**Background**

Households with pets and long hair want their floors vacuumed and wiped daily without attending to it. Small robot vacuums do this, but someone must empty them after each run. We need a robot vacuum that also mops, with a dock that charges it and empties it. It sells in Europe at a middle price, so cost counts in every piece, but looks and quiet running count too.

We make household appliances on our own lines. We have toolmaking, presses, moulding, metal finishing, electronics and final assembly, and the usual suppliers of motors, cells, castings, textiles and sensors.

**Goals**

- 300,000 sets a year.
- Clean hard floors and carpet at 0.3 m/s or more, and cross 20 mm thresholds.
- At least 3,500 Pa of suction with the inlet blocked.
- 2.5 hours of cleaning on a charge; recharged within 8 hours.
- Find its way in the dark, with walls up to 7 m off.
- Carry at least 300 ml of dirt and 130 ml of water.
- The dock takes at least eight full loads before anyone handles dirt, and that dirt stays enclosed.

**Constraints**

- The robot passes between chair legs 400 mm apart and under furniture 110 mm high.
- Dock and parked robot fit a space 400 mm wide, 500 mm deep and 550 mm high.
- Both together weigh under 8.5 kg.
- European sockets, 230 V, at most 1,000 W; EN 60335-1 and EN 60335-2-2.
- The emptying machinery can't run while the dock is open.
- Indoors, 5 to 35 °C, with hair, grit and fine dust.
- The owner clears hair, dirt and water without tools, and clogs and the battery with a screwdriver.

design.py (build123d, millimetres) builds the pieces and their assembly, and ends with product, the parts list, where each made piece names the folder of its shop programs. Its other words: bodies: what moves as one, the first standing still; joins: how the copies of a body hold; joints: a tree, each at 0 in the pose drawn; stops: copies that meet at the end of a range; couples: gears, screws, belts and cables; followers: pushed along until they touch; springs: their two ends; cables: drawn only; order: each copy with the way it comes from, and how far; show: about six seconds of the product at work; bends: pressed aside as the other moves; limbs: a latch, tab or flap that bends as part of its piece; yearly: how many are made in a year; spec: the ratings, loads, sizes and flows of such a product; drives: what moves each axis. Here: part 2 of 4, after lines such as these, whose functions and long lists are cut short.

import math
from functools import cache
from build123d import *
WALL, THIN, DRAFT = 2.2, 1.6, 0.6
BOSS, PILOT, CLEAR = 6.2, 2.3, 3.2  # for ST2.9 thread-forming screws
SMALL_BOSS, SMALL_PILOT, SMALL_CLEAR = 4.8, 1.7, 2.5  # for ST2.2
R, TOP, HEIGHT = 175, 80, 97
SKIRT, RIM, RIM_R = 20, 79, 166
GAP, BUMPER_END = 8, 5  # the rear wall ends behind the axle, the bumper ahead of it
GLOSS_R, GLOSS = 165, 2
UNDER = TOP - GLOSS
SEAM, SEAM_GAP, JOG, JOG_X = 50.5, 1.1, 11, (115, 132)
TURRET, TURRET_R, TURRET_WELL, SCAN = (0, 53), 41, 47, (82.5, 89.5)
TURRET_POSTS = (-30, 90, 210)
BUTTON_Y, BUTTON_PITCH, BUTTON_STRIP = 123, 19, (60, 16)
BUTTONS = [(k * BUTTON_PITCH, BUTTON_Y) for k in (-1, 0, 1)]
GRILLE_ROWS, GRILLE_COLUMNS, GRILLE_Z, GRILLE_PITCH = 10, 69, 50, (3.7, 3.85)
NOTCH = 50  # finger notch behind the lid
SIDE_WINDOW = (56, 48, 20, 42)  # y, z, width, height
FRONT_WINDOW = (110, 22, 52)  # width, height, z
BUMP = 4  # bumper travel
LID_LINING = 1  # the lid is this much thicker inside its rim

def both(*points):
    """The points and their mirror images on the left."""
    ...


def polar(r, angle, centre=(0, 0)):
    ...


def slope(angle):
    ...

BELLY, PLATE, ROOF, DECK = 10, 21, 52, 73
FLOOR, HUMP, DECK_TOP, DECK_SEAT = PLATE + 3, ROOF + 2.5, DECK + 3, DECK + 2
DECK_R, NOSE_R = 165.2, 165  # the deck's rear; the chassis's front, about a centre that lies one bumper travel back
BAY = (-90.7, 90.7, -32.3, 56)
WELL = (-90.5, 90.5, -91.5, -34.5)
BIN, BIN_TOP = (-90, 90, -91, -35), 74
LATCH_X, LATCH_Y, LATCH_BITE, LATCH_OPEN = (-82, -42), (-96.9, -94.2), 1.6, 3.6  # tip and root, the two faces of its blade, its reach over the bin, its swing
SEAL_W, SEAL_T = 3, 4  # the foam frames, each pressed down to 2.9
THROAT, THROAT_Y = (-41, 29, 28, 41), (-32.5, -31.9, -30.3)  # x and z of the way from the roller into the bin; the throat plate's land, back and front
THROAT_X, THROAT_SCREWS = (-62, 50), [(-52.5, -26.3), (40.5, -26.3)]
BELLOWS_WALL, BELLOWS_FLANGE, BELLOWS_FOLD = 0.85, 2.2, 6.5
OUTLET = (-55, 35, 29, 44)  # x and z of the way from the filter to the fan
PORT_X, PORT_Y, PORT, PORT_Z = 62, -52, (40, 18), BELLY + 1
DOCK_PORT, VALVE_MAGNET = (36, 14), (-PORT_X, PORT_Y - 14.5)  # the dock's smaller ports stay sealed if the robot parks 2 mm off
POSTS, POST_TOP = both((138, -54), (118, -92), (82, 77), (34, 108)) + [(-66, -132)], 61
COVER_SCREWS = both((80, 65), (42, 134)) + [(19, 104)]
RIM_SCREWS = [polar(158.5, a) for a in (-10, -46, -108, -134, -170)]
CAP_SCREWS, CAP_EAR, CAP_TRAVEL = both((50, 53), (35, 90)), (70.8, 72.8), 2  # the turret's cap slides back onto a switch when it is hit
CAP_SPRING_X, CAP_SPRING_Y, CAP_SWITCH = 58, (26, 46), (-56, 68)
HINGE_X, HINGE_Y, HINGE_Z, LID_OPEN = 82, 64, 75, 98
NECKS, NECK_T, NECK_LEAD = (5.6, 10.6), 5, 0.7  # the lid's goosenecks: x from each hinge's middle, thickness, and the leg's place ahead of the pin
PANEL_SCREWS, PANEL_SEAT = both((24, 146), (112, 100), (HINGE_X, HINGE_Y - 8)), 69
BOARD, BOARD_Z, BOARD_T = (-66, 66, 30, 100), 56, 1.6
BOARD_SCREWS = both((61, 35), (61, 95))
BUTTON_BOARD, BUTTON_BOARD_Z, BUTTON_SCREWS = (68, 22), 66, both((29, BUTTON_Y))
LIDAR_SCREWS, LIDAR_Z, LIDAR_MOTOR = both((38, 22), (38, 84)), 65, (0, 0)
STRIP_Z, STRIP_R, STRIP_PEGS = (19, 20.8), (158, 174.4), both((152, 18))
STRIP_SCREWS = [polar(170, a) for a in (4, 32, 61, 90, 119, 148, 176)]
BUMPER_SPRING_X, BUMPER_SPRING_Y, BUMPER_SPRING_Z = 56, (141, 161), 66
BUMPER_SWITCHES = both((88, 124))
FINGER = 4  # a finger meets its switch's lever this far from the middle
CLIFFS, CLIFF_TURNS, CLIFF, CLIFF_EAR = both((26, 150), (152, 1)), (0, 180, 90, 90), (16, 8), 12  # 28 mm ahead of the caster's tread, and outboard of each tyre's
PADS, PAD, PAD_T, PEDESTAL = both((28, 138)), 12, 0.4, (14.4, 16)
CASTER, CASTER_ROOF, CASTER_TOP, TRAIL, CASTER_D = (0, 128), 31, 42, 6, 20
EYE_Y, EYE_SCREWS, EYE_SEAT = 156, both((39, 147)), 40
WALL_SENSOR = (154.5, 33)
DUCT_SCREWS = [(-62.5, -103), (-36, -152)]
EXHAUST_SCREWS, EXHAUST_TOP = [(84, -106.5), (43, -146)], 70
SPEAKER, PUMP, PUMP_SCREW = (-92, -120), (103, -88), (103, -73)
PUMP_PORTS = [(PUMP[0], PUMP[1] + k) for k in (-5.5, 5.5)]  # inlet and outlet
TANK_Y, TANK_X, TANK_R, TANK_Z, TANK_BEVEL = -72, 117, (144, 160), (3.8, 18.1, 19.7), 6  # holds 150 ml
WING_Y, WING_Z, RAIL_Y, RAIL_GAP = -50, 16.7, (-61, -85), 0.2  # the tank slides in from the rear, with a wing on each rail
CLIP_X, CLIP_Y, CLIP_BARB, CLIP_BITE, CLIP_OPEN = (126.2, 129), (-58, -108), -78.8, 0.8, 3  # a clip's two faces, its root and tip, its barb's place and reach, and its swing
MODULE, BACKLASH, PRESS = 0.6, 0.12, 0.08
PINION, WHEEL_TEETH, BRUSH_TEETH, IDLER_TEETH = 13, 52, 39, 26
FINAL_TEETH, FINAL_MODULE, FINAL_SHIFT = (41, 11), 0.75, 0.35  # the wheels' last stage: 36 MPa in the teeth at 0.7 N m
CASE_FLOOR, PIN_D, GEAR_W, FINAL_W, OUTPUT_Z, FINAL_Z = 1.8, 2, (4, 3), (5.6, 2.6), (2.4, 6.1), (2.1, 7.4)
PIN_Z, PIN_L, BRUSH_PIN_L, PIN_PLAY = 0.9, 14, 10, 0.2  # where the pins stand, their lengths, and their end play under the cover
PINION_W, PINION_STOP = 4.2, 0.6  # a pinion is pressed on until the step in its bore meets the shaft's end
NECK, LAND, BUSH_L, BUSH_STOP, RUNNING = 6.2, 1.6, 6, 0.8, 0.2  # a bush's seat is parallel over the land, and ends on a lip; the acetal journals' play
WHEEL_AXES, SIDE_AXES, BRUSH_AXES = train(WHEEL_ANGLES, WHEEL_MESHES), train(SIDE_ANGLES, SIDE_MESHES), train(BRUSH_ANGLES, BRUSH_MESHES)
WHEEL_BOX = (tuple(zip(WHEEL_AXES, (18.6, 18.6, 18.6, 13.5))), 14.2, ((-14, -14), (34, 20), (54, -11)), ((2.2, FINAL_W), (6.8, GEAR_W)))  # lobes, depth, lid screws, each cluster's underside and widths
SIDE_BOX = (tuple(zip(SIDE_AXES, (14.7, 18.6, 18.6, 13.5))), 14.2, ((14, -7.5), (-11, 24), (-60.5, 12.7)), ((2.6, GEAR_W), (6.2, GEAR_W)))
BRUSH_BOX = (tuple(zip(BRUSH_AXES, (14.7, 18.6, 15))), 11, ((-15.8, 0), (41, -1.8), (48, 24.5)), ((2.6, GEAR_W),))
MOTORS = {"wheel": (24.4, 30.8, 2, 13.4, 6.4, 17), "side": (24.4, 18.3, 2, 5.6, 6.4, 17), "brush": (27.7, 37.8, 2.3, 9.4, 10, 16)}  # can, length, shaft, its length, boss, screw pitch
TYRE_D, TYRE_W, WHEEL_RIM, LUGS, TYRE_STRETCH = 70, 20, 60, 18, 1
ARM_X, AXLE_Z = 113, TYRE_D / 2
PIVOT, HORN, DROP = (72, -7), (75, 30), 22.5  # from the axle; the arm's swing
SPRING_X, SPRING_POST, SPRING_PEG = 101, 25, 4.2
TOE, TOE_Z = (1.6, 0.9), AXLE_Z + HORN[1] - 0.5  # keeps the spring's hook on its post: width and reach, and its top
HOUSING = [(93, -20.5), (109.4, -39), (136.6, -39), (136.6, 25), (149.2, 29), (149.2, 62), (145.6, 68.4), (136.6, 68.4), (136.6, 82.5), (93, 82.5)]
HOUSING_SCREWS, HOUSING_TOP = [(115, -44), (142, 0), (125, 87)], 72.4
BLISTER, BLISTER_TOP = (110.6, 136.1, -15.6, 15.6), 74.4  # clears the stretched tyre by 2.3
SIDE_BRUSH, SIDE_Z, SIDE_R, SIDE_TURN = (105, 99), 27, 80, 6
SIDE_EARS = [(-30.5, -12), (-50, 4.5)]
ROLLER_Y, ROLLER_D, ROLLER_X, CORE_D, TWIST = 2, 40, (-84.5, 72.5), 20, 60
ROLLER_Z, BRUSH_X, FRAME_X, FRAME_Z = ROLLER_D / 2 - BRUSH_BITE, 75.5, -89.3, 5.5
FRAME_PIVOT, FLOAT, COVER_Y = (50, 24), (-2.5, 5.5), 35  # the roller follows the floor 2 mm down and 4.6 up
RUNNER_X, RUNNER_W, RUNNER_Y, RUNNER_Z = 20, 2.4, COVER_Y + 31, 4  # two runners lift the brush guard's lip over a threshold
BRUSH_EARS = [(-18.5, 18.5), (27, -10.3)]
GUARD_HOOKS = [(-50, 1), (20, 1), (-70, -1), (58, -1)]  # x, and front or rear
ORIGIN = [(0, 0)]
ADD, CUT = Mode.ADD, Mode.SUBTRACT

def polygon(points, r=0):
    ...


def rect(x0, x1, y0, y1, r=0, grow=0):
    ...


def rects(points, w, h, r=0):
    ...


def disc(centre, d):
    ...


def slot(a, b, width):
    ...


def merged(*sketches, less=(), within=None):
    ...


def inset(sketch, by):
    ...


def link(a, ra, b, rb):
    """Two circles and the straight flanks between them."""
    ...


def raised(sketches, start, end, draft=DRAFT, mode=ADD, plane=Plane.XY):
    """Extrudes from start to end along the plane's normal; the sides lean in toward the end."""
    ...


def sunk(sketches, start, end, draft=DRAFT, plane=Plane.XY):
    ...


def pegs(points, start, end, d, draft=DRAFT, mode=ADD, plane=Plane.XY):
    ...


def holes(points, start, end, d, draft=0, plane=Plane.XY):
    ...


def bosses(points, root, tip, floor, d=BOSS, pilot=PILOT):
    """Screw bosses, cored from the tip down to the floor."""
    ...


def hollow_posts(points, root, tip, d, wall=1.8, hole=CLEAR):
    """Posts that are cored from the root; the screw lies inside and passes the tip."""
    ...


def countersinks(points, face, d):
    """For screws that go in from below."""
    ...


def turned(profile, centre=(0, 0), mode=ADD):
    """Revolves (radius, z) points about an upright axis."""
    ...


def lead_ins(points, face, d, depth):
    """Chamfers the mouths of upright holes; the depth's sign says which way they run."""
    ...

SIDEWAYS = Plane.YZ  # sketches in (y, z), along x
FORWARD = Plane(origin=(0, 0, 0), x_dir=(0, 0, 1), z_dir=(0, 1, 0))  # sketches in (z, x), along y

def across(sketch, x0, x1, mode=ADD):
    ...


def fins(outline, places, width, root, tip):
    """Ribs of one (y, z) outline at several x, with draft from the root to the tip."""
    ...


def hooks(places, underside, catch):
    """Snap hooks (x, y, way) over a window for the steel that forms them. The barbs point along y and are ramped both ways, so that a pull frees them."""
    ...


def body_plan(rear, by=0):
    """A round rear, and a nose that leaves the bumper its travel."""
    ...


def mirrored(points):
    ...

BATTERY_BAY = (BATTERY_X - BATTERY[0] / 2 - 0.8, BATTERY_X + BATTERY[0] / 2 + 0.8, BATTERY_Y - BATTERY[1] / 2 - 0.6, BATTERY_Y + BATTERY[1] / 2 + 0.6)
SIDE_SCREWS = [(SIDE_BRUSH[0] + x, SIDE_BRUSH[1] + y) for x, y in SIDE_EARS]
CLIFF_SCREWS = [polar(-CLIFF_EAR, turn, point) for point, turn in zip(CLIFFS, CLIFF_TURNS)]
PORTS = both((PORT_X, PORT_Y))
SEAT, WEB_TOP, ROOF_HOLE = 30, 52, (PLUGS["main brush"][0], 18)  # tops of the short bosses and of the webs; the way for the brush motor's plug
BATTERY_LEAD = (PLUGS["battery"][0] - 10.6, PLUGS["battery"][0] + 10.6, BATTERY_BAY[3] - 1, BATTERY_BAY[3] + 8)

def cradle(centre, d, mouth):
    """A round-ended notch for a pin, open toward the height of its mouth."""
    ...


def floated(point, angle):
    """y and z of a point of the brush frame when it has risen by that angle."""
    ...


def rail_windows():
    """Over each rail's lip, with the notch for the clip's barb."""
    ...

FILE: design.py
def make_chassis():
    nose = (0, -BUMP)
    with BuildPart() as part:
        raised(body_plan(171.5), PLATE, FLOOR, 0)
        # rim, open at the wheels, sensors, exhaust and speaker
        raised(merged(disc(nose, 2 * NOSE_R), within=rect(-R, R, -28, R)), FLOOR, DECK)
        sunk([disc(nose, 2 * NOSE_R - 5.2)], DECK, FLOOR)
        sunk(rect(-R, R, 24, 91), DECK, FLOOR)
        sunk(rect(-R, R, -30, 1 - GAP), DECK, DECK - 2.3)
        sunk(rect(-45, 45, 140, R), DECK, EYE_SEAT - 2)
        sunk(rects(BUMPER_SWITCHES, 26, 40), DECK, 64)
        raised(merged(disc((0, 0), 342.6), less=[disc((0, 0), 337.6)], within=rect(-R, R, -R, -32)), FLOOR, DECK - 3)
        sunk([rect(44, 112, -R, -120), rect(-116, -80, -R, -120)], DECK, FLOOR + 3)
        # hump over brush and battery, bin well, caster well
        raised([rect(*BAY, 1, 2), rect(*BATTERY_BAY, 2, 2)], FLOOR, HUMP)
        raised(rect(*WELL, 4, WALL), FLOOR, DECK)
        sunk(rect(*WELL, 2.5, 0.3), DECK, FLOOR)
        sunk(rect(*OUTLET[:2], WELL[2], WELL[2] + 1, 0, SEAL_W + 1.3), DECK, FLOOR)
        pegs([CASTER], FLOOR, CASTER_ROOF + 2, 44.4)
        sunk([rect(*BAY), rect(*BATTERY_BAY, 1), rect(THROAT[0] - 4, THROAT[1] + 4, WELL[3] - 1.2, BAY[2] + 1)], PLATE, ROOF)
        holes([CASTER], PLATE, CASTER_ROOF, 40.2, DRAFT)
        pegs([CASTER], CASTER_ROOF + 2, CASTER_TOP, 9.4)
        holes([CASTER], CASTER_ROOF, CASTER_TOP, 5.2)
        across(cradle(FRAME_PIVOT, 5.3, PLATE), -92.9, 92.9, CUT)
        sunk([polygon([(side * x, y) for x, y in ((95, -20), (110.2, -37.2), (135, -37.2), (135, 30), (147.4, 32), (147.4, 62), (135, 66), (135, 78), (95, 78))]) for side in (1, -1)], PLATE, FLOOR, 0)
        for x, side in zip(THROAT_X, (-1, 1)):  # grooves for the throat plate
            near, far = THROAT_Y[2] + 0.1, THROAT_Y[2] + 2.2
            raised(polygon([(x + side * u, y) for u, y in ((0.1, BAY[2] - 1), (2.2, BAY[2] - 1), (2.2, far), (-2.5, far), (-2.5, near), (0.1, near))]), ROOF, PLATE)
        # emptying ports with skids fore and aft, the charging pads' pedestals and the bumper's guide pegs
        raised(rects(PORTS, PORT[0] + 4.4, PORT[1] + 4.4, 4), PLATE, PORT_Z)
        half, bevel = PORT[1] / 2 + 2, (PLATE - PORT_Z) * 0.8
        skid = [(PORT_Y + side * u, z) for side, way in ((1, 1), (-1, -1)) for u, z in ((half + bevel, PLATE), (half + bevel, PLATE - 1.5), (half, PORT_Z))[::way]]
        fins(skid, [x + k for x, _ in PORTS for k in (-17, -8, 8, 17)], 1.8, PLATE, PORT_Z)
        sunk(rects(PORTS, PORT[0] + 0.4, PORT[1] + 0.4, 2), PORT_Z, FLOOR)
        raised(rects(PADS, *PEDESTAL, 1.5), PLATE, BELLY)
        sunk(rects(PADS, PEDESTAL[0] - 3.4, PEDESTAL[1] - 3.2, 0.5), FLOOR, BELLY + 2)
        sunk(rects(PADS, 5.4, PAD - 0.3), BELLY, BELLY + 2, 0)  # the pads' legs spring against their slots, and take push-on leads
        pegs([VALVE_MAGNET], PLATE, PLATE - 1.8, 9.4, 0)
        holes([VALVE_MAGNET], FLOOR, FLOOR - 3.1, 6.1)
        pegs(STRIP_PEGS, PLATE, STRIP_Z[0] - 0.8, 4, 0)
        # stiffening ribs, spring cradles, speaker seat
        webs = [((92, -54), (134.5, -54)), ((141.5, -54), (160, -54)), ((138.5, 12), (163, 12)), ((138.5, -18), (162, -18))]
        webs += [tuple(mirrored(web)) for web in webs] + [((-92, -92), (-142, -92)), ((-37.5, 108), (-118, 108)), ((-82, 80.5), (-82, 137)), ((-104, 86), (-104, 122)), ((-66, -135.5), (-66, -156))]
        raised(merged(*[slot(*web, 2.2) for web in webs]), FLOOR, WEB_TOP)
        raised(rects(both((90.9, PIVOT[0]), (138.7, PIVOT[0])), 2, 6), FLOOR, AXLE_Z + PIVOT[1] + 3)  # shut the pivot pins in
        for x in (BUMPER_SPRING_X, -BUMPER_SPRING_X):
            back = BUMPER_SPRING_Y[0]
            raised(merged(rect(x - 5.6, x + 5.6, back - 2, R), less=[rect(x - 3.1, x + 3.1, back + 0.45, R)], within=disc(nose, 2 * NOSE_R - 2)), FLOOR, BUMPER_SPRING_Z + 4)
            sunk(rect(x - 3.5, x + 3.5, back + 3, R), DECK, BUMPER_SPRING_Z - 3)
        pegs([SPEAKER], FLOOR, FLOOR + 3, 31.4, 0)
        holes([SPEAKER], FLOOR, FLOOR + 3, 28.2)
        # the tank's rails, its stops, and the ribs that it bears on
        raised([rect(side * (TANK_X + 1), side * (CLIP_X[1] + 2.6), *RAIL_Y) for side in (1, -1)], PLATE, WING_Z - RAIL_GAP - 2)
        sunk(rail_windows(), FLOOR, WING_Z - RAIL_GAP)
        raised(rects(both((TANK_X + 5, WING_Y + 1)), 8, 2), PLATE, WING_Z)
        raised([slot((side * x, TANK_Y - 3), (side * x, y), 1.8) for x, y in ((45, -148), (TANK_X - 4, -85)) for side in (1, -1)], PLATE, TANK_Z[2] + 0.05, 0)
        # posts, bosses and holes
        hollow_posts(POSTS, PLATE, POST_TOP, 10.2, 1.6)
        bosses(COVER_SCREWS, FLOOR, SEAT, PLATE)
        bosses([*DUCT_SCREWS, *EXHAUST_SCREWS, PUMP_SCREW, WALL_SENSOR], FLOOR, SEAT, PLATE + 1)
        bosses(SIDE_SCREWS, FLOOR, SIDE_Z, PLATE, BOSS, SMALL_PILOT)
        bosses(CLIFF_SCREWS, FLOOR, SEAT - 1.5, FLOOR - 1, SMALL_BOSS, SMALL_PILOT)
        bosses(THROAT_SCREWS, HUMP, HUMP + 6, ROOF)
        bosses(EYE_SCREWS, FLOOR, EYE_SEAT, FLOOR)
        bosses(BOARD_SCREWS, HUMP, BOARD_Z, ROOF, SMALL_BOSS, SMALL_PILOT)
        bosses(LIDAR_SCREWS, HUMP, LIDAR_Z, HUMP)
        holes([*HOUSING_SCREWS, *mirrored(HOUSING_SCREWS)], PLATE, FLOOR, CLEAR)
        holes([*HOUSING_SCREWS, *mirrored(HOUSING_SCREWS)], FLOOR, FLOOR - 1.3, 5.1, 15)
        holes([SIDE_BRUSH], PLATE, FLOOR, 17)
        holes(PUMP_PORTS, PLATE, FLOOR, 6.2)
        sunk(rects(CLIFFS[:2], CLIFF[0] + 0.3, CLIFF[1] + 0.3, 2) + rects(CLIFFS[2:], CLIFF[1] + 0.3, CLIFF[0] + 0.3, 2), PLATE, FLOOR, 0)
        holes([ROOF_HOLE], ROOF, HUMP, 11)
        sunk(rect(*BATTERY_LEAD), PLATE, 42)
    return part.part


def make_battery_pad():
    with BuildPart() as part:
        raised(rects(ORIGIN, 100, 20, 2), 0, 3, 0)
    return part.part


def deck_pockets(grow=0):
    """Over the wheel housings' blisters, and over the turret's springs."""
    blisters = [rect(side * BLISTER[0], side * BLISTER[1], *BLISTER[2:], 1, 0.5 + grow) for side in (1, -1)]
    return blisters + [rect(x - 3.3, x + 3.3, CAP_SPRING_Y[0], CAP_SPRING_Y[1] + 0.5, 0, grow) for x in (CAP_SPRING_X, -CAP_SPRING_X)]


def make_upper_body():  # the deck under the gloss top
    with BuildPart() as part:
        raised(body_plan(DECK_R), DECK, DECK_TOP, 0)
        raised(merged(disc((0, 0), 321.2), less=[disc((0, 0), 318)]), DECK_TOP, UNDER, 0)
        raised(rects(both((96, 90)), 1.4, 70) + rects(both((96.5, 80)), 77, 1.4), DECK_TOP, UNDER, 0)
        raised(rects([(0, -20), (0, -112)], 200, 1.4), DECK_TOP, UNDER - LID_LINING - 0.1, 0)
        sunk([rect(*WELL, 2.5, 0.3), disc(TURRET, 2 * TURRET_WELL - 0.6)], DECK, UNDER, 0)
        for x in (HINGE_X, -HINGE_X):  # a cradle for the lid's pin on a deep web, between the slots for its necks
            raised(rect(x - 1.2, x + 1.2, HINGE_Y - 4, HINGE_Y + 20), DECK, DECK - 8)
            raised(rect(x - 3.8, x + 3.8, HINGE_Y - 4, HINGE_Y + 4), HINGE_Z - 3.8, UNDER - 0.9, 0)
            across(cradle((HINGE_Y, HINGE_Z), 4.3, UNDER), x - 4, x + 4, CUT)
        hollow_posts(PANEL_SCREWS, DECK_TOP, PANEL_SEAT - 2, 10.2, 1.7)
        for x in (HINGE_X, -HINGE_X):
            sunk([rect(x + side * a, x + side * (NECKS[1] + 0.3), b, HINGE_Y + 6.2) for side in (1, -1) for a, b in ((NECKS[0] - 0.3, SEAM - NECK_T - 0.8), (3.8, HINGE_Y - 3.2))], DECK - 1, UNDER, 0)
            sunk(rect(x - NECKS[0], x + NECKS[0], SEAM - NECK_T - 0.8, HINGE_Y - 6), DECK_SEAT, UNDER, 0)
        # the bin's latch: an upright blade in a slot, which the thumb pushes back
        (tip, root), (back, front), catch = LATCH_X, LATCH_Y, BIN_TOP + THIN + 0.2
        sunk(rect(tip - 2, root, back - 3.2, WELL[2]), DECK, DECK_TOP, 0)
        raised(rect(tip, root + 16, back, front), DECK + 1.5, DECK - 7)
        raised(rect(tip, root, back, front), DECK + 1.5, UNDER - 0.2, 0)
        across(polygon([(front - 1, catch), (BIN[2] + LATCH_BITE, catch), (BIN[2] + LATCH_BITE, catch + 0.4), (BIN[2] - 0.2, UNDER - 0.2), (front - 1, UNDER - 0.2)]), tip, tip + 8)
        raised(rects(BUTTONS[1:2], BUTTON_STRIP[0] + 6, BUTTON_STRIP[1] + 5, 9), DECK_TOP, UNDER - 1.2, 0)
        sunk(rects(BUTTONS[1:2], BUTTON_STRIP[0] + 2, BUTTON_STRIP[1] + 1, 7), DECK_SEAT, UNDER, 0)
        holes(BUTTONS, DECK, DECK_TOP, 7)
        bosses(BUTTON_SCREWS, DECK, BUTTON_BOARD_Z + BOARD_T, DECK + 0.5, SMALL_BOSS, SMALL_PILOT)
        bosses(POSTS, DECK, POST_TOP, DECK)
        holes(RIM_SCREWS, DECK, DECK_TOP, CLEAR)
        holes(RIM_SCREWS, DECK_SEAT, UNDER, 7)
        # the turret's cap hangs on four guide bosses, with a spring on each side
        bosses(CAP_SCREWS, DECK, CAP_EAR[0], DECK_TOP - 0.7, SMALL_BOSS, SMALL_PILOT)
        raised(rects(both((CAP_SPRING_X, CAP_SPRING_Y[0] + 2)), 10, 8), DECK, CAP_EAR[0] - 2.5)
        sunk(deck_pockets(), CAP_EAR[0] - 2.5, DECK_SEAT - 0.1)
        pegs([(x + k * 3.25, y) for x, y in [*BUMPER_SWITCHES, CAP_SWITCH] for k in (1, -1)], DECK, DECK - 5.5, 2.08, 0)
    return part.part


def gloss_plan(ahead):
    """The fixed panel ahead of the stepped seam, or the lid behind it."""
    y, far = (SEAM + SEAM_GAP, R) if ahead else (SEAM, -R)
    half = [(JOG_X[0], y), (JOG_X[1], y - JOG), (R, y - JOG), (R, far)]
    return merged(disc((0, 0), 2 * GLOSS_R), less=[disc(TURRET, 2 * TURRET_WELL)], within=polygon(half + mirrored(half)[::-1]))


def make_top_panel():
    with BuildPart() as part:
        raised(gloss_plan(True), UNDER, TOP, 0)
        chamfer(part.edges().group_by(Axis.Z)[-1], 0.3)
        sunk(rects(BUTTONS[1:2], *BUTTON_STRIP, 7.9), UNDER, TOP, 0)
        edge = SEAM + SEAM_GAP + 0.2
        stop = HINGE_Z + (HINGE_Y - edge) * slope(LID_OPEN - 90) - NECK_LEAD + 0.02
        raised(rects(both((HINGE_X, edge + 0.75), (HINGE_X, HINGE_Y - 8)), 2 * NECKS[1], 1.5), UNDER, stop, 0)  # the lid's stop, on either side of a screw
        bosses(PANEL_SCREWS, UNDER, PANEL_SEAT, UNDER + 0.4)
        raised(rects(both((HINGE_X, HINGE_Y)), 7, 2.4), UNDER, HINGE_Z + 2.2, 0)  # keep the pins down
    return part.part


def make_lid():
    y, z, r, front = HINGE_Y, HINGE_Z, HINGE_Y - SEAM, HINGE_Y + NECK_LEAD + NECK_T
    bow = merged(disc((y, z), 2 * (r + NECK_T)), less=[disc((y, z), 2 * r)], within=polygon([(0, z), (front, z), (front - 0.25, z - 20), (0, z - 20)]))
    arm = merged(bow, rect(SEAM - NECK_T, SEAM, z, UNDER), polygon([(y + NECK_LEAD - 0.15, z + 2), (front, z + 2), (front, z), (front - 0.18, z - r - 1), (y + NECK_LEAD + 0.02, z - r - 1)]))
    with BuildPart() as part:
        raised(gloss_plan(False), UNDER, TOP, 0)
        chamfer(part.edges().group_by(Axis.Z)[-1], 0.3)
        relief = rect(LATCH_X[0] - 4, LATCH_X[1] + 2, LATCH_Y[0] - 5, BIN[2] + 4, 3)
        raised(merged(gloss_plan(False), less=[disc(TURRET, 2 * TURRET_WELL + 20), relief], within=disc((0, 0), 2 * GLOSS_R - 24)), UNDER, UNDER - LID_LINING, 0)
        raised(rects(both((HINGE_X, SEAM - 20)), 44, 40, 4), UNDER, DECK_TOP + 0.2, 0)  # pads that spread the hinges' load
        for x in (HINGE_X, -HINGE_X):  # two goosenecks on each pin
            with BuildPart(mode=Mode.PRIVATE) as necks:
                across(arm, x - NECKS[1] - 1, x + NECKS[1] + 1)
                raised(neck_plans(x), UNDER, z - 20, mode=Mode.INTERSECT)
            add(necks.part)
            for side in (1, -1):
                across(rect(y - 2, front, z - 2, z + 2, 0.3), x + side * 4.1, x + side * NECKS[0] + side * 0.1)
            across(disc((y, z), 3.96), x - 4.2, x + 4.2)
    return part.part


def neck_plans(x):
    return [rect(x + side * NECKS[0], x + side * NECKS[1], SEAM - 10, HINGE_Y + 10) for side in (1, -1)]


def make_buttons():
    with BuildPart() as part:
        raised(rects(BUTTONS[1:2], BUTTON_STRIP[0] + 6, BUTTON_STRIP[1] + 5, 9), UNDER - 1.2, UNDER, 0)
        raised(rects(BUTTONS[1:2], BUTTON_STRIP[0] - 0.6, BUTTON_STRIP[1] - 0.6, 7.6), UNDER, TOP + 0.3, 0)
        holes(BUTTONS, TOP + 0.3, TOP, 11, 45)
        pegs(BUTTONS, UNDER - 1.2, BUTTON_BOARD_Z + BOARD_T + 5.3, 4)  # plungers
    return part.part


POST_W, COVE = 4.8, 1.8


def make_turret_cap():
    r, (low, high), (under, over) = TURRET_R, SCAN, CAP_EAR
    with BuildPart() as coves:  # the scan slot's rounded corners
        for angle in TURRET_POSTS:
            outward = Plane(origin=(*TURRET, 0), x_dir=(*polar(1, angle + 90), 0), z_dir=(*polar(1, angle), 0))
            windows = [rect(side * (POST_W / 2 - 0.1), side * 20, low, high, COVE) for side in (1, -1)]
            raised(merged(rect(-POST_W / 2 - COVE, POST_W / 2 + COVE, low - 0.3, high + 0.3), less=windows), r - 4, r + 3, 0, plane=outward)
    with BuildPart() as bands:
        turned([(r - 1.7, high + 0.3), (r - 0.1, high + 0.3), (r - 0.1, high - COVE), (r - 1.65, high - COVE)], TURRET)
        turned([(r + 0.3, low - 0.3), (r + 1.5, low - 0.3), (r + 1.05, low + COVE), (r + 0.3, low + COVE)], TURRET)
    with BuildPart() as part:
        turned([(0, HEIGHT), (r - 0.15, HEIGHT), (r, high), (r - 1.8, high), (r - 1.95, HEIGHT - 1.8), (0, HEIGHT - 1.8)], TURRET)
        fillet(part.edges().group_by(Axis.Z)[-1], 1.2)
        turned([(r + 0.2, low), (r + 1.8, low), (r + 2.2, TOP + 0.4), (r + 3.4, TOP - 0.6), (r + 3.5, over), (r + 1.8, over), (r + 1.7, TOP - 1.8), (r + 0.35, TOP - 0.9)], TURRET)
        for angle in TURRET_POSTS:
            radial = Plane(origin=(*TURRET, 0), x_dir=(*polar(1, angle), 0), z_dir=(*polar(1, angle - 90), 0))
            with BuildPart(mode=Mode.PRIVATE) as post:
                raised(polygon([(r - 1.6, low - 0.6), (r + 1.5, low - 0.6), (r + 0.15, high), (r - 1.75, high + 0.4)]), -3, 3, 0, plane=radial)
                raised(slot(TURRET, polar(2 * r, angle, TURRET), POST_W), high + 1, low - 1, mode=Mode.INTERSECT)
            add(post.part)
        add(coves.part & bands.part)
        # slotted ears, a tongue for each spring and the switch's finger
        seat, (x, y) = CAP_SPRING_Y[1], (CAP_SWITCH[0] + FINGER, CAP_SWITCH[1] + 7.9)
        plates = [rect(side * r, side * (CAP_SPRING_X + 4.5), seat, seat + 14, 1.5) for side in (1, -1)] + rects(both((CAP_SPRING_X, seat - 5)), 4.4, 14, 1.5)
        plates += [slot((u, v - 9), (u, v + CAP_TRAVEL), 10) for u, v in CAP_SCREWS[2:]] + [polygon([(x - 2, y), (x + 18, y), (x + 15, y + 15), (x - 2, y + 4)])]
        raised(merged(*plates, less=[disc(TURRET, 2 * r + 3.6)]), over, under, 0)
        raised(rect(x - 2, x + 2, y, y + 2.4), under, under - 2.2, 0)
        sunk([slot((u, v + 0.12), (u, v + CAP_TRAVEL - 0.12), SMALL_BOSS + 0.3) for u, v in CAP_SCREWS], under, over, 0)
    return part.part


def grille():
    """x, z and diameter of each hole; they grow toward the middle of the field."""
    steps = lambda count: [k - (count - 1) / 2 for k in range(count)]
    fade = lambda k, last, over: min(1, (last - abs(k)) / over)
    return [(i * GRILLE_PITCH[0], GRILLE_Z + j * GRILLE_PITCH[1], round(1.2 + 1.1 * fade(i, GRILLE_COLUMNS / 2, 16) * fade(j, GRILLE_ROWS / 2 + 3, 6), 1))
            for i in steps(GRILLE_COLUMNS) for j in steps(GRILLE_ROWS)]


def rear_wall_ends():
    with BuildPart() as ahead:
        raised(rect(-R - 5, R + 5, -GAP - 0.3, R + 5), RIM + 1, SKIRT - 1)
    return ahead.part


def finger_notch():
    with BuildPart() as notch:
        raised(merged(disc((0, 0), 2 * R - 8), within=rect(-NOTCH / 2, NOTCH / 2, -R, -150)), RIM, DECK, 3)
    return notch.part


@cache
def plain_rear_wall():
    with BuildPart() as part:
        turned([(R, SKIRT), (R - 0.6, RIM - 1), (R - 1.5, RIM), (R - 2.6, RIM), (RIM_R, RIM - 2.6), (RIM_R - 0.4, DECK), (154, DECK), (154, DECK - 2),
                (RIM_R + 1.5, DECK - 2), (RIM_R + 1.7, RIM - 4.1), (R - 2.8, RIM - 2.3), (R - WALL, SKIRT)])
        add([rear_wall_ends(), finger_notch()], mode=CUT)
        pegs(RIM_SCREWS, DECK - 2, DECK - 8, BOSS)
        holes(RIM_SCREWS, DECK, DECK - 8, PILOT)
    return part.part


def grille_pins(under=0):
    return [Solid.make_cylinder((d - under) / 2, 9, Plane((x, -math.sqrt(R ** 2 - x ** 2) - 2, z), z_dir=(0, 1, 0))) for x, z, d in grille()]


def make_rear_wall():
    with BuildPart() as part:
        add(plain_rear_wall())
        add(grille_pins(), mode=CUT)
    return part.part


def side_window(by=0):
    y, z, w, h = SIDE_WINDOW
    return slot((y, z - (h - w) / 2), (y, z + (h - w) / 2), w - 2 * by)


def front_window(by=0):
    w, h, z = FRONT_WINDOW
    return rect(z - h / 2, z + h / 2, -w / 2, w / 2, 8 - by, -by)


def hoop(inner, outer, low=SKIRT, high=RIM, mode=ADD):
    return turned([(inner, low), (outer, low), (outer, high), (inner, high)], mode=mode)


def make_bumper():
    low = STRIP_Z[1]
    with BuildPart() as inside:  # lugs for the strip, spring seats and switch fingers
        for x, y in STRIP_SCREWS:
            raised(rect(low - 1, low + 6.6, x - math.copysign(2.4, x), x + math.copysign(6 if abs(x) > 150 else 2.4, x)), y + 34, y - 2.4, plane=FORWARD)
        seats = [(BUMPER_SPRING_Z, side * BUMPER_SPRING_X) for side in (1, -1)]
        pegs(seats, R, BUMPER_SPRING_Y[1], 7, plane=FORWARD)
        pegs(seats, BUMPER_SPRING_Y[1], BUMPER_SPRING_Y[1] - 5, 4.2, 2, plane=FORWARD)
        for x, y in BUMPER_SWITCHES:
            raised(rects([(DECK - 2.9, x + FINGER)], 3.6, 3.6), R - 20, y + 9.9, plane=FORWARD)
        hoop(100, R - 1, low, mode=Mode.INTERSECT)
    with BuildPart() as part:
        turned([(R, low), (R, RIM - 1.2), (R - 1.2, RIM), (R - 2.6, RIM), (RIM_R, RIM - 2.2), (RIM_R, RIM - 3.3), (R - WALL, RIM - 4.4), (R - WALL, low)])
        sunk(rect(-R - 5, R + 5, -R - 5, BUMPER_END), 0, TOP, 0)
        add(inside.part)
        holes(STRIP_SCREWS, low, low + 7.1, SMALL_PILOT)
        sunk(front_window(), 150, R + 1, 0, FORWARD)
        sunk(side_window(), 150, R, 0, SIDEWAYS)
    return part.part


def make_front_window():
    with BuildPart() as flange:
        hoop(R - WALL - 1.2, R - WALL)
        raised(front_window(-2.5), 150, R, 0, Mode.INTERSECT, FORWARD)
    with BuildPart() as part:
        hoop(R - WALL, R - 0.2)
        raised(front_window(0.1), 150, R, 0, Mode.INTERSECT, FORWARD)
        add(flange.part)
    return part.part


def make_side_window():
    with BuildPart() as flange:
        hoop(R - WALL - 1.2, R - WALL)
        raised(side_window(-2.5), 150, R, 0, Mode.INTERSECT, SIDEWAYS)
    with BuildPart() as part:
        hoop(R - WALL, R - 1.2)
        raised(side_window(0.1), 150, R, 0, Mode.INTERSECT, SIDEWAYS)
        add(flange.part)
    return part.part


def make_bumper_strip():
    with BuildPart() as part:
        (inner, outer), (low, high) = STRIP_R, STRIP_Z
        turned([(inner, low), (outer - 1.8, low), (outer, high - 0.5), (outer, high), (inner, high)])  # the bevel rides up a 20 mm threshold
        sunk(rect(-R - 5, R + 5, -R - 5, BUMPER_END + 1), low, high, 0)
        raised(rects([(x + math.copysign(3, x), y + BUMP / 2) for x, y in STRIP_PEGS], 18, 18, 3), low, high, 0)
        sunk([slot((x, y + 0.15), (x, y + BUMP - 0.15), 4.3) for x, y in STRIP_PEGS], *STRIP_Z, 0)
        sunk([rect(x - 7, x + 7, y, y + BUMP + 3, 2) for x, y in CLIFFS[:2]], low, high, 0)  # clear of the cliff sensors' view
        holes(STRIP_SCREWS, *STRIP_Z, SMALL_CLEAR)
        countersinks(STRIP_SCREWS, low, 2.2)
    return part.part


def make_bottom_cover():
    lip = STRIP_Z[0] - 0.1
    with BuildPart() as part:
        turned([(0, BELLY), (150, BELLY), (157, lip - 2.6), (162, lip - 0.9), (162, lip), (156.2, lip), (149.2, BELLY + 2), (0, BELLY + 2)])
        half = [(92.6, COVER_Y), (92.6, 84), (R, 84), (R, R)]
        raised(polygon(half + mirrored(half)[::-1]), 0, PLATE, 0, Mode.INTERSECT)
        hollow_posts(COVER_SCREWS, BELLY, PLATE, 9.6, 1.6)
        y, z = FRAME_PIVOT
        raised([rect(side * 90.8, side * 92.6, y - 2.5, y + 2.5) for side in (1, -1)], BELLY + 2, z - 2.7)  # keep the brush frame's pins up
        raised(rect(FRAME_X - 0.5, FRAME_X + 2.5, COVER_Y, COVER_Y + 4), BELLY + 2, floated((COVER_Y - 0.5, BELLY + 4), FLOAT[0])[1], 0)  # its lower stop
        raised([rect(-72, 72, v - 0.7, v + 0.7) for v in (56.5, 98.5)], BELLY + 2, PLATE - 3)
        runner = [(RUNNER_Y, BELLY + 1), (RUNNER_Y, BELLY), (COVER_Y + 4, RUNNER_Z), (COVER_Y + 2, RUNNER_Z), (COVER_Y + 0.1, RUNNER_Z + 2), (COVER_Y, BELLY), (COVER_Y, BELLY + 1)]
        fins(runner, (RUNNER_X, -RUNNER_X), RUNNER_W, BELLY + 1, RUNNER_Z)
        holes([CASTER], BELLY, PLATE, 40.2)
        holes([SIDE_BRUSH], BELLY, PLATE, 14.4)
        pedestals = [rect(x - math.copysign(12, x), x + math.copysign(PEDESTAL[0] / 2, x), y - PEDESTAL[1] / 2, y + PEDESTAL[1] / 2, 1.7, 0.2) for x, y in PADS]
        sunk(rects(CLIFFS[:2], 13, 5, 2) + pedestals, BELLY, PLATE)
    return part.part


def make_charging_pad():
    with BuildPart() as part:
        with BuildSketch(SIDEWAYS):
            with BuildLine():
                y, z = (PAD - PAD_T) / 2, -PAD_T / 2
                FilletPolyline((-y, 5), (-y, z), (y, z), (y, 5), radius=1.5 * PAD_T)
            trace(line_width=PAD_T)
        extrude(amount=2.5, both=True)
        raised(rects([(0, 0)], PAD, PAD - 3, 1), -PAD_T, 0, 0)
    return part.part


# ---- Gears and gearboxes
@cache
def teeth(count, module=MODULE, shift=0):
    """Involute teeth, 20 degrees, with one tooth on +x."""
    pitch = module * count / 2
    base, tip, root = pitch * math.cos(math.radians(20)), pitch + (1 + shift) * module, pitch - (1.25 - shift) * module
    involute = lambda r: math.degrees(math.tan(a := math.acos(min(1, base / r))) - a)
    half = lambda r: math.degrees(((math.pi + 4 * shift * slope(20)) * module - BACKLASH) / (4 * pitch)) + involute(pitch) - involute(r)
    start = max(base, root)
    flank = (start, (start + tip) / 2, tip)
    foot, step, edges = half(start) * (0.9 if root < base else 1), 360 / count, []
    for at in (k * step for k in range(count)):
        for side in (1, -1):
            edges.append(Edge.make_three_point_arc(*[polar(r, at + side * half(r)) for r in flank]))
            if root < base:
                edges.append(Edge.make_line(polar(root, at + side * foot), polar(base, at + side * half(base))))
        edges += [Edge.make_line(polar(tip, at - half(tip)), polar(tip, at + half(tip))), Edge.make_line(polar(root, at + foot), polar(root, at + step - foot))]
    return Face(Wire.combine(edges)[0])


def pinion(shaft):
    with BuildPart() as part:
        raised(teeth(PINION), 0, PINION_W, 0)
        holes(ORIGIN, 0, PINION_W - PINION_STOP, shaft - PRESS)
        holes(ORIGIN, 0, PINION_W, shaft - 0.8)
        lead_ins(ORIGIN, 0, shaft - PRESS, 0.5)
    return part.part


def make_pinion():
    return pinion(MOTORS["wheel"][2])


def make_brush_pinion():
    return pinion(MOTORS["brush"][2])


def cluster(small, widths, cored=False):
    top = sum(widths)
    with BuildPart() as part:
        raised(small, 0, widths[0], 0)
        raised(teeth(WHEEL_TEETH), widths[0], top, 0)
        sunk(merged(disc((0, 0), 26), less=[disc((0, 0), 6)]), top, widths[0] + 1.8, 0)
        if cored:
            sunk(merged(disc((0, 0), 10.4), less=[disc((0, 0), 6)]), 0, 3, 0)
        holes(ORIGIN, 0, top, PIN_D + 0.1)
        lead_ins(ORIGIN, 0, PIN_D + 0.1, 0.5)
    return part.part


def make_cluster_gear():
    return cluster(teeth(PINION), GEAR_W)


def make_final_cluster():
    return cluster(teeth(FINAL_TEETH[1], FINAL_MODULE, FINAL_SHIFT), FINAL_W)


def make_brush_cluster():
    return cluster(teeth(IDLER_TEETH), GEAR_W, cored=True)


def hexagon(flats):
    return polygon([polar(flats / 2 / math.cos(math.radians(30)), 60 * k) for k in range(6)])


HUB_FACE, HUB_END = BUSH_STOP - BUSH_L - 0.2, -14  # a hub runs against the end of its bush
WHEEL_BUSH, BRUSH_BUSH = (8, 12), (10, 13)  # bore and outside


def make_wheel_gear():
    low, high = FINAL_Z
    with BuildPart() as part:
        raised(teeth(FINAL_TEETH[0], FINAL_MODULE, -FINAL_SHIFT), low, high, 0)
        sunk(merged(disc((0, 0), 24.6), less=[disc((0, 0), 7.8)]), high, low + 2.3, 0)
        pegs(ORIGIN, low, CASE_FLOOR + 0.1, 11, 0)
        pegs(ORIGIN, low, HUB_FACE, WHEEL_BUSH[0] - RUNNING, 0)
        raised(hexagon(6.5), HUB_FACE, HUB_END)
        pegs(ORIGIN, high, WHEEL_BOX[1] + CASE_FLOOR, 5.1)
        holes(ORIGIN, HUB_END, -2, PILOT, DRAFT)
        holes(ORIGIN, WHEEL_BOX[1] + CASE_FLOOR, -2, 3, DRAFT)
    return part.part


SQUARE, SOCKET = 5.2, 7


def make_brush_gear():
    low, high = OUTPUT_Z
    with BuildPart() as part:
        raised(teeth(BRUSH_TEETH), low, high, 0)
        pegs(ORIGIN, low, CASE_FLOOR + 0.1, 12.5, 0)
        pegs(ORIGIN, low, 0, BRUSH_BUSH[0] - RUNNING, 0)
        pegs(ORIGIN, 0, -SOCKET, BRUSH_BUSH[0] - RUNNING)
        sunk(rects(ORIGIN, SQUARE + 0.2, SQUARE + 0.2), -SOCKET, 0)
        sunk(rects(ORIGIN, SQUARE + 1, SQUARE + 1, 1), -SOCKET, 2.6 - SOCKET, 10)  # a bell mouth, in which the roller tilts
        sunk(merged(disc((0, 0), 18), less=[disc((0, 0), 5.4)]), high, high - 1.6, 0)
        holes(ORIGIN, 0, high, SMALL_PILOT)
    return part.part

def lobes(box, by=0):
    return merged(*[link(a, ra - by, b, rb - by) for (a, ra), (b, rb) in zip(box[0], box[0][1:])])


def motor_screws(box, motor):
    (ax, ay), (bx, by) = box[0][-2][0], box[0][-1][0]
    return [polar(MOTORS[motor][5] / 2, math.degrees(math.atan2(by - ay, bx - ax)) + turn, (bx, by)) for turn in (90, -90)]


def motor_seat(box, motor, start, end):
    holes([box[0][-1][0]], start, end, MOTORS[motor][4] + 0.1)
    holes(motor_screws(box, motor), start, end, 2.7)


def pins(box):
    """Axis of each cluster gear, and the heights of its two faces."""
    return [(axis, z, z + sum(widths)) for (axis, _), (z, widths) in zip(box[0][1:-1], box[3])]


def gear_case(box, bush):
    """A cup round the gears, with a neck for the output's bush, seats for the pins, and cones that centre the lid."""
    (depth, screws), (bore, outside) = box[1:3], bush
    raised(lobes(box), 0, depth)
    pegs(screws, 0, depth, SMALL_BOSS + 0.3)
    sunk(lobes(box, THIN + 0.15), depth, CASE_FLOOR)
    pegs(screws, CASE_FLOOR, depth, SMALL_BOSS - 0.2)
    pegs(screws, depth, depth + 0.7, 3.5, 15)
    holes(screws, depth + 0.7, CASE_FLOOR, SMALL_PILOT + 0.05, DRAFT)
    pegs(ORIGIN, 0, -NECK, outside + 3.6)
    holes(ORIGIN, BUSH_STOP - LAND, -NECK, outside - PRESS, -DRAFT)
    holes(ORIGIN, BUSH_STOP - LAND, BUSH_STOP, outside - PRESS)
    holes(ORIGIN, BUSH_STOP, CASE_FLOOR, bore + 0.6, 2)
    lead_ins(ORIGIN, -NECK, outside, 0.7)
    for axis, low, _ in pins(box):
        pegs([axis], CASE_FLOOR, low - 0.15, 5)
        holes([axis], low, PIN_Z, PIN_D + 0.04)
        lead_ins([axis], low - 0.15, PIN_D + 0.04, -0.3)


def gear_lid(box, pin=PIN_L):
    depth, screws = box[1:3]
    raised(merged(lobes(box, 0.15), *[disc(point, SMALL_BOSS + 0.4) for point in screws]), depth, depth + CASE_FLOOR, 0)
    holes(screws, depth, depth + CASE_FLOOR, SMALL_CLEAR)
    holes(screws, depth, depth + 0.8, 3.6, 15)
    for axis, low, high in pins(box):
        pegs([axis], depth, high + 0.15, 5)
        holes([axis], low, PIN_Z + pin + PIN_PLAY, PIN_D + 0.04)
        lead_ins([axis], high + 0.15, PIN_D + 0.04, 0.3)


def ears(box, points, width, hole):
    """Flat ears at the level of a case's floor."""
    near = lambda point: min((axis for axis, _ in box[0]), key=lambda axis: math.dist(axis, point))
    raised([merged(slot(near(point), point, width), less=[lobes(box, 1)]) for point in points], 0, CASE_FLOOR, 0)
    holes(points, 0, CASE_FLOOR, hole)


PIVOT_TUBE, PIVOT_BORE = (-21.6, 18), 4.1


@cache
def make_left_arm():
    with BuildPart() as part:
        gear_case(WHEEL_BOX, WHEEL_BUSH)
        motor = WHEEL_AXES[-1]
        raised(merged(link(motor, 12.5, PIVOT, 5), link(motor, 12.5, HORN, 4.2), link(PIVOT, 5, HORN, 4.2), less=[lobes(WHEEL_BOX, 1)]), 0, CASE_FLOOR, 1)
        raised(merged(slot(PIVOT, HORN, 2), slot(polar(13, -37, motor), PIVOT, 2), slot(polar(13, 47, motor), HORN, 2)), CASE_FLOOR, 7)
        for end in PIVOT_TUBE:
            pegs([PIVOT], 0.9, end, 8.4)
        holes([PIVOT], *PIVOT_TUBE, PIVOT_BORE)
        pegs([HORN], CASE_FLOOR, 8.3, 6.6)
        pegs([HORN], 8.3, 17.6, SPRING_PEG)  # the spring hooks on here, and the housing's wall keeps it on
        pegs([HORN], 0, -18, 4.4)  # finger for the stop and the lift switch
        motor_seat(WHEEL_BOX, "wheel", 0, CASE_FLOOR)
    return part.part


def make_right_arm():
    return mirror(make_left_arm(), Plane.XZ)


@cache
def make_left_arm_cover():
    with BuildPart() as part:
        gear_lid(WHEEL_BOX)
        holes(ORIGIN, WHEEL_BOX[1], WHEEL_BOX[1] + CASE_FLOOR, 5.15)
        lead_ins(ORIGIN, WHEEL_BOX[1], 5.15, 0.4)
    return part.part


def make_right_arm_cover():
    return mirror(make_left_arm_cover(), Plane.XZ)


def swung(point, angle):
    """y and z of a point of the arm, given from the axle, when the wheel has dropped by that angle."""
    r, way = math.dist(point, PIVOT), math.degrees(math.atan2(point[1] - PIVOT[1], point[0] - PIVOT[0]))
    return polar(r, way + angle, (PIVOT[0], PIVOT[1] + AXLE_Z))


LIFT_SWITCH = (124, swung(HORN, DROP)[0] - 8.4, swung(HORN, DROP)[1] - 2.9)
LEAD_WINDOW = (33, 50, 55.5, 62)  # passes the module's 7-way plug
TOE_WINDOW, SHUT_OFF = (SPRING_X - 1.5, SPRING_X + 1.5, SPRING_POST - 4.5, SPRING_POST - 1.35), 3  # for the steel that forms the toe


@cache
def make_right_wheel_housing():
    plan, inner = polygon(HOUSING, 1), HOUSING_TOP - THIN
    (x, y, z), (stop_y, stop_z), (top_y, top_z) = LIFT_SWITCH, swung(HORN, DROP), WHEEL_AXES[1]
    with BuildPart() as part:
        raised(plan, FLOOR, HOUSING_TOP)
        raised([slot(point, (min(max(point[0], 100), 134), min(max(point[1], -36), 80)), 8) for point in HOUSING_SCREWS], FLOOR, FLOOR + 2, 0)
        pegs(HOUSING_SCREWS, FLOOR, FLOOR + 9, BOSS + 0.2)
        pegs(HOUSING_SCREWS, FLOOR, FLOOR - 1.2, 5, 15)  # centre it in the chassis
        holes(HOUSING_SCREWS, FLOOR - 1.2, FLOOR + 9, PILOT)
        raised(rect(*BLISTER, 1), HOUSING_TOP, BLISTER_TOP, 0)
        sunk(inset(polygon(HOUSING), 1.45), FLOOR, inner)
        sunk(rect(*BLISTER, 0, -THIN), inner, BLISTER_TOP - THIN, 0)
        sunk(rect(SPRING_X - 3.5, SPRING_X + 3.5, HORN[0] - 20, HORN[0] + 4, 2), inner, HOUSING_TOP, 0)  # the spring is drawn onto the horn through this slot
        raised(rect(105.5, 111, top_y - 1, top_y + 1), inner, AXLE_Z + top_z + 18.56)  # upper stop
        raised(rect(114, 116.4, stop_y - 9, stop_y - 2.12), inner, stop_z - 2)  # lower stop
        pegs([(SPRING_X, SPRING_POST)], inner, AXLE_Z + HORN[1] + 3.7, 6.6)
        tip = AXLE_Z + HORN[1] - 3.9
        pegs([(SPRING_X, SPRING_POST)], inner, tip, SPRING_PEG)
        raised(rect(SPRING_X - TOE[0] / 2, SPRING_X + TOE[0] / 2, SPRING_POST - SPRING_PEG / 2 - TOE[1], SPRING_POST), TOE_Z, tip)
        sunk(rect(*TOE_WINDOW), HOUSING_TOP, TOE_Z, SHUT_OFF)
        pegs([(x + k * 3.25, y) for k in (1, -1)], inner, z + 5.8, 3.8)
        pegs([(x + k * 3.25, y) for k in (1, -1)], z + 5.8, z + 0.3, 2.08, 0)
        holes([(PIVOT[0], PIVOT[1] + AXLE_Z)], 90, 140, 3.96, plane=SIDEWAYS)
        holes([(PIVOT[0], PIVOT[1] + AXLE_Z)], HOUSING[0][0], HOUSING[0][0] + 0.8, 4.8, 30, SIDEWAYS)
        across(rect(*LEAD_WINDOW, 1.5), 90, 96, CUT)
    return part.part


def make_left_wheel_housing():
    return mirror(make_right_wheel_housing(), Plane.YZ)


WHEEL_Z = (-0.8 - TYRE_W, -0.8)


def tyre_keys():
    return [slot(polar(WHEEL_RIM / 2 - 0.4, 60 * k), polar(WHEEL_RIM / 2, 60 * k), 2.2) for k in range(6)]


def make_wheel():
    (outer, inner), r = WHEEL_Z, WHEEL_RIM / 2
    with BuildPart() as part:
        turned([(0, HUB_END - 2), (r - 2, HUB_END - 2), (r - 1.8, outer), (r - 0.1, outer), (r + 0.15, inner), (r - 1.6, inner), (r - 1.9, HUB_END), (0, HUB_END)])
        turned([(8.3, HUB_END), (10.1, HUB_END), (9.9, -1.5), (8.5, -1.5)])  # lip round the bearing's neck, against hair
        raised(tyre_keys(), inner, outer)
        pegs(ORIGIN, HUB_END, HUB_FACE, 11)
        sunk(hexagon(6.6), HUB_FACE, HUB_END)
        raised([slot(polar(5.6, 60 * k + 30), polar(r - 2, 60 * k + 30), 1.4) for k in range(6)], HUB_END - 2, outer + 1.8, 0)
        holes(ORIGIN, HUB_END - 2, HUB_END, CLEAR)
    return part.part


def make_tyre():
    (outer, inner), step = WHEEL_Z, 360 / LUGS
    with BuildPart() as part:
        pegs(ORIGIN, outer, inner, TYRE_D - 5, 0)
        for turn, end in ((0, outer), (step / 2, inner)):
            lugs = [polygon([polar(r, turn + k * step + a) for r, a in ((31, -4.8), (40, -3.8), (40, 3.8), (31, 4.8))]) for k in range(LUGS)]
            raised(merged(*lugs, within=disc((0, 0), TYRE_D)), (outer + inner) / 2, end, 0)
        pegs(ORIGIN, (outer + inner) / 2 - 1.5, (outer + inner) / 2 + 1.5, TYRE_D - 1.6, 0)
        sunk([disc((0, 0), WHEEL_RIM - TYRE_STRETCH), *tyre_keys()], outer, inner, 0)
    return part.part


def make_side_gear_case():
    with BuildPart() as part:
        gear_case(SIDE_BOX, BRUSH_BUSH)
        ears(SIDE_BOX, SIDE_EARS, 7, SMALL_CLEAR)
    return part.part


def make_side_gear_cover():
    with BuildPart() as part:
        gear_lid(SIDE_BOX)
        motor_seat(SIDE_BOX, "side", SIDE_BOX[1], SIDE_BOX[1] + CASE_FLOOR)
    return part.part


SIDE_ARM, SIDE_ARM_Z, TUFT_ROOT, SIDE_SEAT = 46, (4.2, 7), 16, SIDE_Z - 10.5  # the stiff arms end short of the dropped wheel's gear case


def make_side_brush():
    low, high = SIDE_ARM_Z
    shoulder, rim = SIDE_Z - SOCKET - 0.4, SIDE_Z + HUB_FACE  # the rim bears the floor's push against the bush
    with BuildPart() as part:
        turned([(3.9, low), (15, low), (14, high), (7.5, high + 0.5), (6.3, high + 1.5), (6.1, rim), (5.05, rim), (5, shoulder), (0, shoulder), (0, SIDE_SEAT), (3.7, SIDE_SEAT)])
        raised(polygon([polar(SQUARE / 2 ** 0.5, 45 - SIDE_TURN + 90 * k) for k in range(4)]), shoulder, SIDE_Z)
        holes(ORIGIN, SIDE_SEAT, SIDE_Z, SMALL_CLEAR)
        for angle in (0, 120, 240):
            raised(link(polar(12, angle), 3, polar(SIDE_ARM - 2, angle), 2.1), low, high - 0.2, 0)
            sunk(slot(polar(SIDE_ARM - TUFT_ROOT, angle), polar(SIDE_ARM + 2, angle), 1.6), low, high, 0)
    return part.part


def make_brush_gear_case():
    with BuildPart() as part:
        gear_case(BRUSH_BOX, BRUSH_BUSH)
        ears(BRUSH_BOX, BRUSH_EARS, 6, SMALL_CLEAR)
        motor_seat(BRUSH_BOX, "brush", 0, CASE_FLOOR)
    return part.part


def make_brush_gear_cover():
    depth, pin = BRUSH_BOX[1], (FRAME_PIVOT[0] - ROLLER_Y, FRAME_PIVOT[1] - ROLLER_Z)
    with BuildPart() as part:
        gear_lid(BRUSH_BOX, BRUSH_PIN_L)
        pegs(ORIGIN, depth, OUTPUT_Z[1] + 0.2, 4.4)
        raised(merged(link(BRUSH_AXES[-1], 12, pin, 4.2), less=[lobes(BRUSH_BOX, 1)]), depth, depth + CASE_FLOOR, 0)
        pegs([pin], depth + CASE_FLOOR, 90.4 - BRUSH_X, 7.4, 0)
        pegs([pin], depth, 92.6 - BRUSH_X, 5, 0)
        holes([pin], depth, 91 - BRUSH_X, 2.2)
    return part.part


HOOD, HOOD_WALL, GUARD_CATCH = (ROLLER_Y - 23.5, ROLLER_Y + 23.5, ROLLER_Z + 24.8), 1.8, 17.5
BELLOWS_Y = HOOD[0] + 0.3
FLOAT_RIBS, FLOAT_RIB_Y = (-75, 62), HOOD[0] + 1.5  # two ribs meet the chassis at the top of the float
MOUTH = (ROLLER_X[0] - 0.7, ROLLER_X[1] + 0.6, ROLLER_Y - 17.5, ROLLER_Y + 16.5)
GUARD_SNAPS = [(x, HOOD[way > 0] + way * 1.05, -way) for x, way in GUARD_HOOKS]


def hood(by=0):
    with BuildPart() as body:
        raised(rect(FRAME_X, BRUSH_X + (0 if by else 1), *HOOD[:2], 0, -by), FRAME_Z, HOOD[2] - by)
        fillet(body.edges().filter_by(Axis.X).group_by(Axis.Z)[-1].sort_by(Axis.Y)[-1], 22.5 - by)
    return body.part


def roller_notch(w):
    return polygon([(ROLLER_Y - w / 2 - 0.25, FRAME_Z), (ROLLER_Y + w / 2 + 0.25, FRAME_Z), (ROLLER_Y + w / 2, ROLLER_Z + w / 2), (ROLLER_Y - w / 2, ROLLER_Z + w / 2)])


def make_brush_frame():
    y, z = FRAME_PIVOT
    with BuildPart() as arm:
        raised(rect(FRAME_X, FRAME_X + 2.4, 0, 60), FRAME_Z, 40)
        heel = [(ROLLER_Y + 11, FRAME_Z), (COVER_Y - 8, FRAME_Z), (COVER_Y - 1, BELLY + 4), (COVER_Y + 5, BELLY + 4)]
        across(polygon([*heel, (y - 3, z - 4), (y + 3, z - 4), (y + 4, z), (y + 3, z + 4), (ROLLER_Y + 11, 38)]), -95, -80, Mode.INTERSECT)
    with BuildPart() as part:
        add([hood(), arm.part])
        raised([rects([(x, HOOD[way > 0])], 8, 2)[0] for x, way in GUARD_HOOKS], FRAME_Z, GUARD_CATCH)
        add(hood(HOOD_WALL), mode=CUT)
        (ay, az), (by, bz) = [(ROLLER_Y + u, ROLLER_Z + v) for u, v in BRUSH_EARS]
        raised(rect(BRUSH_X - 7, BRUSH_X - 0.5, HOOD[0] + 1, ay + 2.3), az + 5, az - 2.3)  # lugs for the gearbox
        raised(rect(BRUSH_X - 7, BRUSH_X + 1, HOOD[1] - 1, by + 2.3), FRAME_Z, bz + 2.3)
        holes([(ay, az), (by, bz)], BRUSH_X, BRUSH_X - 6, SMALL_PILOT, plane=SIDEWAYS)
        across(disc(FRAME_PIVOT, 5), -92.6, FRAME_X + 1)
        across(disc(FRAME_PIVOT, 7), -90.4, FRAME_X + 1)
        across(roller_notch(10.1), FRAME_X - 1, FRAME_X + 3, CUT)
        across(roller_notch(17), BRUSH_X - 3, BRUSH_X + 1, CUT)
        sunk(rect(BRUSH_X, BRUSH_X + 2, -40, 40), 0, ROOF, 0)
        raised([rect(x - 0.8, x + 0.8, FLOAT_RIB_Y, FLOAT_RIB_Y + 4) for x in FLOAT_RIBS], HOOD[2], HOOD[2] + ROOF - floated((FLOAT_RIB_Y, HOOD[2]), FLOAT[1])[1], 0)
        sunk(rect(*THROAT[2:], *THROAT[:2], 3), HOOD[0], HOOD[0] + 3, 0, FORWARD)
    return part.part


def make_brush_guard():
    with BuildPart() as part:
        raised(rect(FRAME_X, BRUSH_X - 0.3, HOOD[0] - 4.8, HOOD[1] + 4.8, 4), FRAME_Z, FRAME_Z - 2, 30)
        sunk([rect(*MOUTH, 1), disc(SIDE_BRUSH, 2 * SIDE_R + 3)], FRAME_Z - 2, FRAME_Z, 0)
        fins([(MOUTH[2] - u, z) for u, z in ((0.3, FRAME_Z - 2), (3.3, 0), (5.8, 0), (9.3, FRAME_Z - 2))], (-20, 20), 3, FRAME_Z - 2, 0)  # skids
        raised(rect(FRAME_X + 0.2, FRAME_X + 2, ROLLER_Y - 5, ROLLER_Y + 5), FRAME_Z, ROLLER_Z - 5.05)  # saddle under the roller's cap
        hooks(GUARD_SNAPS, FRAME_Z - 2, GUARD_CATCH + 0.05)
    return part.part


def make_squeegee():  # closes the gap to the floor behind the roller
    with BuildPart() as part:
        raised(rect(MOUTH[0] + 1, MOUTH[1] - 1, 0, FRAME_Z, 0.5), 0, 1, 0)
    return part.part


def foam_frame(opening, r=3):
    with BuildPart() as part:
        raised(rect(*opening, r + 2, SEAL_W), 0, SEAL_T, 0)
        sunk(rect(*opening, r), 0, SEAL_T, 0)
    return part.part


def make_throat():  # stands still against the bin
    return foam_frame(THROAT)


def make_throat_plate():  # along z, which runs back from its front face
    land, back, front = THROAT_Y
    with BuildPart() as part:
        raised(rect(*THROAT_X, PLATE + 1, ROOF, 1), 0, front - back, 0)
        raised(rect(*THROAT, 5, SEAL_W + 0.1), front - back, front - land, 0)
        sunk(rect(*THROAT, 3), 0, front - land, 0)
        raised([rect(x - 4.5, x + 4.5, ROOF - 2, ROOF) for x, _ in THROAT_SCREWS], 0, -7.5)
        sunk([slot((front - y, x), (-10, x), CLEAR) for x, y in THROAT_SCREWS], ROOF - 3, ROOF + 1, 0, FORWARD)
    return part.part


def bellows_body(by=0):
    length = BELLOWS_Y - THROAT_Y[2]
    lean = BELLOWS_FOLD / (length / 2)
    with BuildPart() as body:
        for z in (by, length / 2, length - by):
            grow = BELLOWS_FLANGE + lean * min(z, length - z) - by * math.hypot(1, lean)
            with BuildSketch(Plane.XY.offset(z)):
                add(rect(*THROAT, 3 + grow, grow))
        loft(ruled=True)
    return body.part


def make_bellows():  # soft, 30 Shore A, so that the frame floats; glued to the throat plate and to the frame; its fold has 16 mm of rubber, and the full float takes 13
    with BuildPart() as part:
        add(bellows_body())
        add(bellows_body(BELLOWS_WALL), mode=CUT)
        sunk(rect(*THROAT, 3), -1, 12, 0)
    return part.part


CORE_END, ROLLER_TILT = BRUSH_X - SOCKET - 2, 9.5
BALL_SQUARE = ((0, 6.4), (1.8, 4.7), (5, 5.1), (5.8, 5.1), (8.6, 4))  # place and flats: crowned, so that with the guard off the far end swings out of the frame


def make_roller():  # along z, which lies along the robot's x
    start, end = ROLLER_X[0], CORE_END
    with BuildPart() as part:
        turned([(8 - PRESS / 2, start), (CORE_D / 2, start), (CORE_D / 2, end - 0.5), (4.6, end), (0, end), (0, end - 3), (6.2, end - 3), (7.6, start + 5), (8 - PRESS / 2, start + 5)])
        for along, flats in BALL_SQUARE:
            with BuildSketch(Plane.XY.offset(end + along)):
                Rectangle(flats, flats, rotation=45)
        loft(ruled=True)
        holes(ORIGIN, end - 3, end + 5, 2.2)
    return part.part


def twisted(section):
    with BuildPart() as part:
        add(Solid.extrude_linear_with_rotation(section.face().moved(Location((0, 0, ROLLER_X[0]), (0, 0, -TWIST / 2))), (0, 0, 0), (0, 0, ROLLER_X[1] - ROLLER_X[0]), TWIST))
    return part.part


def make_blade():
    r = CORE_D / 2
    return twisted(polygon([(r, -2), (r + 1.2, -2), (r + 2, -0.9), (ROLLER_D / 2, -0.5), (ROLLER_D / 2, 0.5), (r + 2, 0.9), (r + 1.2, 2), (r, 2)]))


def make_roller_cap():
    with BuildPart() as part:
        raised(rects(ORIGIN, 10, 10), FRAME_X + 2.5, FRAME_X, 0)
        pegs(ORIGIN, FRAME_X + 2.5, FRAME_X + 4, 23, 0)
        pegs(ORIGIN, FRAME_X + 4, ROLLER_X[0], 10, 0)
        pegs(ORIGIN, ROLLER_X[0], ROLLER_X[0] + 5, 8 + PRESS, 0)
        holes(ORIGIN, FRAME_X, ROLLER_X[0] + 2.5, 4.6, DRAFT)
    return part.part


FORK_Z, ROLLER_W = (13, CASTER_ROOF - 0.6), 14


def make_caster_fork():
    low, top = FORK_Z
    with BuildPart() as part:
        turned([(0, top), (18.6, top), (19, low), (17.4, low), (17, top - 1.8), (0, top - 1.8)])
        with BuildPart(mode=Mode.PRIVATE) as cheeks:  # their fronts are skids that lift the roller onto a threshold
            raised([rect(side * (ROLLER_W / 2 + 0.2), side * (ROLLER_W / 2 + 3), -TRAIL - 4.5, 15) for side in (1, -1)], top - 1, 4)
            across(polygon([(-12, top), (-12, 7), (-9, 4), (-2, 4), (14.5, low), (16, low), (16, top)]), -12, 12, Mode.INTERSECT)
        add(cheeks.part)
        pegs(ORIGIN, top - 1, top - 7.4, 9.2)
        pegs(ORIGIN, top, CASTER_ROOF, 9, 0)
        holes(ORIGIN, top - 7.4, CASTER_ROOF, 5 - PRESS)
        holes([(-TRAIL, CASTER_D / 2)], -12, 12, 3 - PRESS, plane=SIDEWAYS)
    return part.part


def make_caster_roller():
    r, w = CASTER_D / 2, ROLLER_W / 2
    with BuildPart() as part:
        with BuildSketch(Plane.XZ):
            with BuildLine():
                ThreePointArc((r - 1.6, -w), (r, 0), (r - 1.6, w))
                Polyline((r - 1.6, w), (r - 3, w), (r - 3.2, 1), (3.4, 1), (3.2, w), (1.58, w), (1.58, -w), (3.2, -w), (3.4, -1), (r - 3.2, -1), (r - 3, -w), (r - 1.6, -w))
            make_face()
        revolve(axis=Axis.Z)
    return part.part
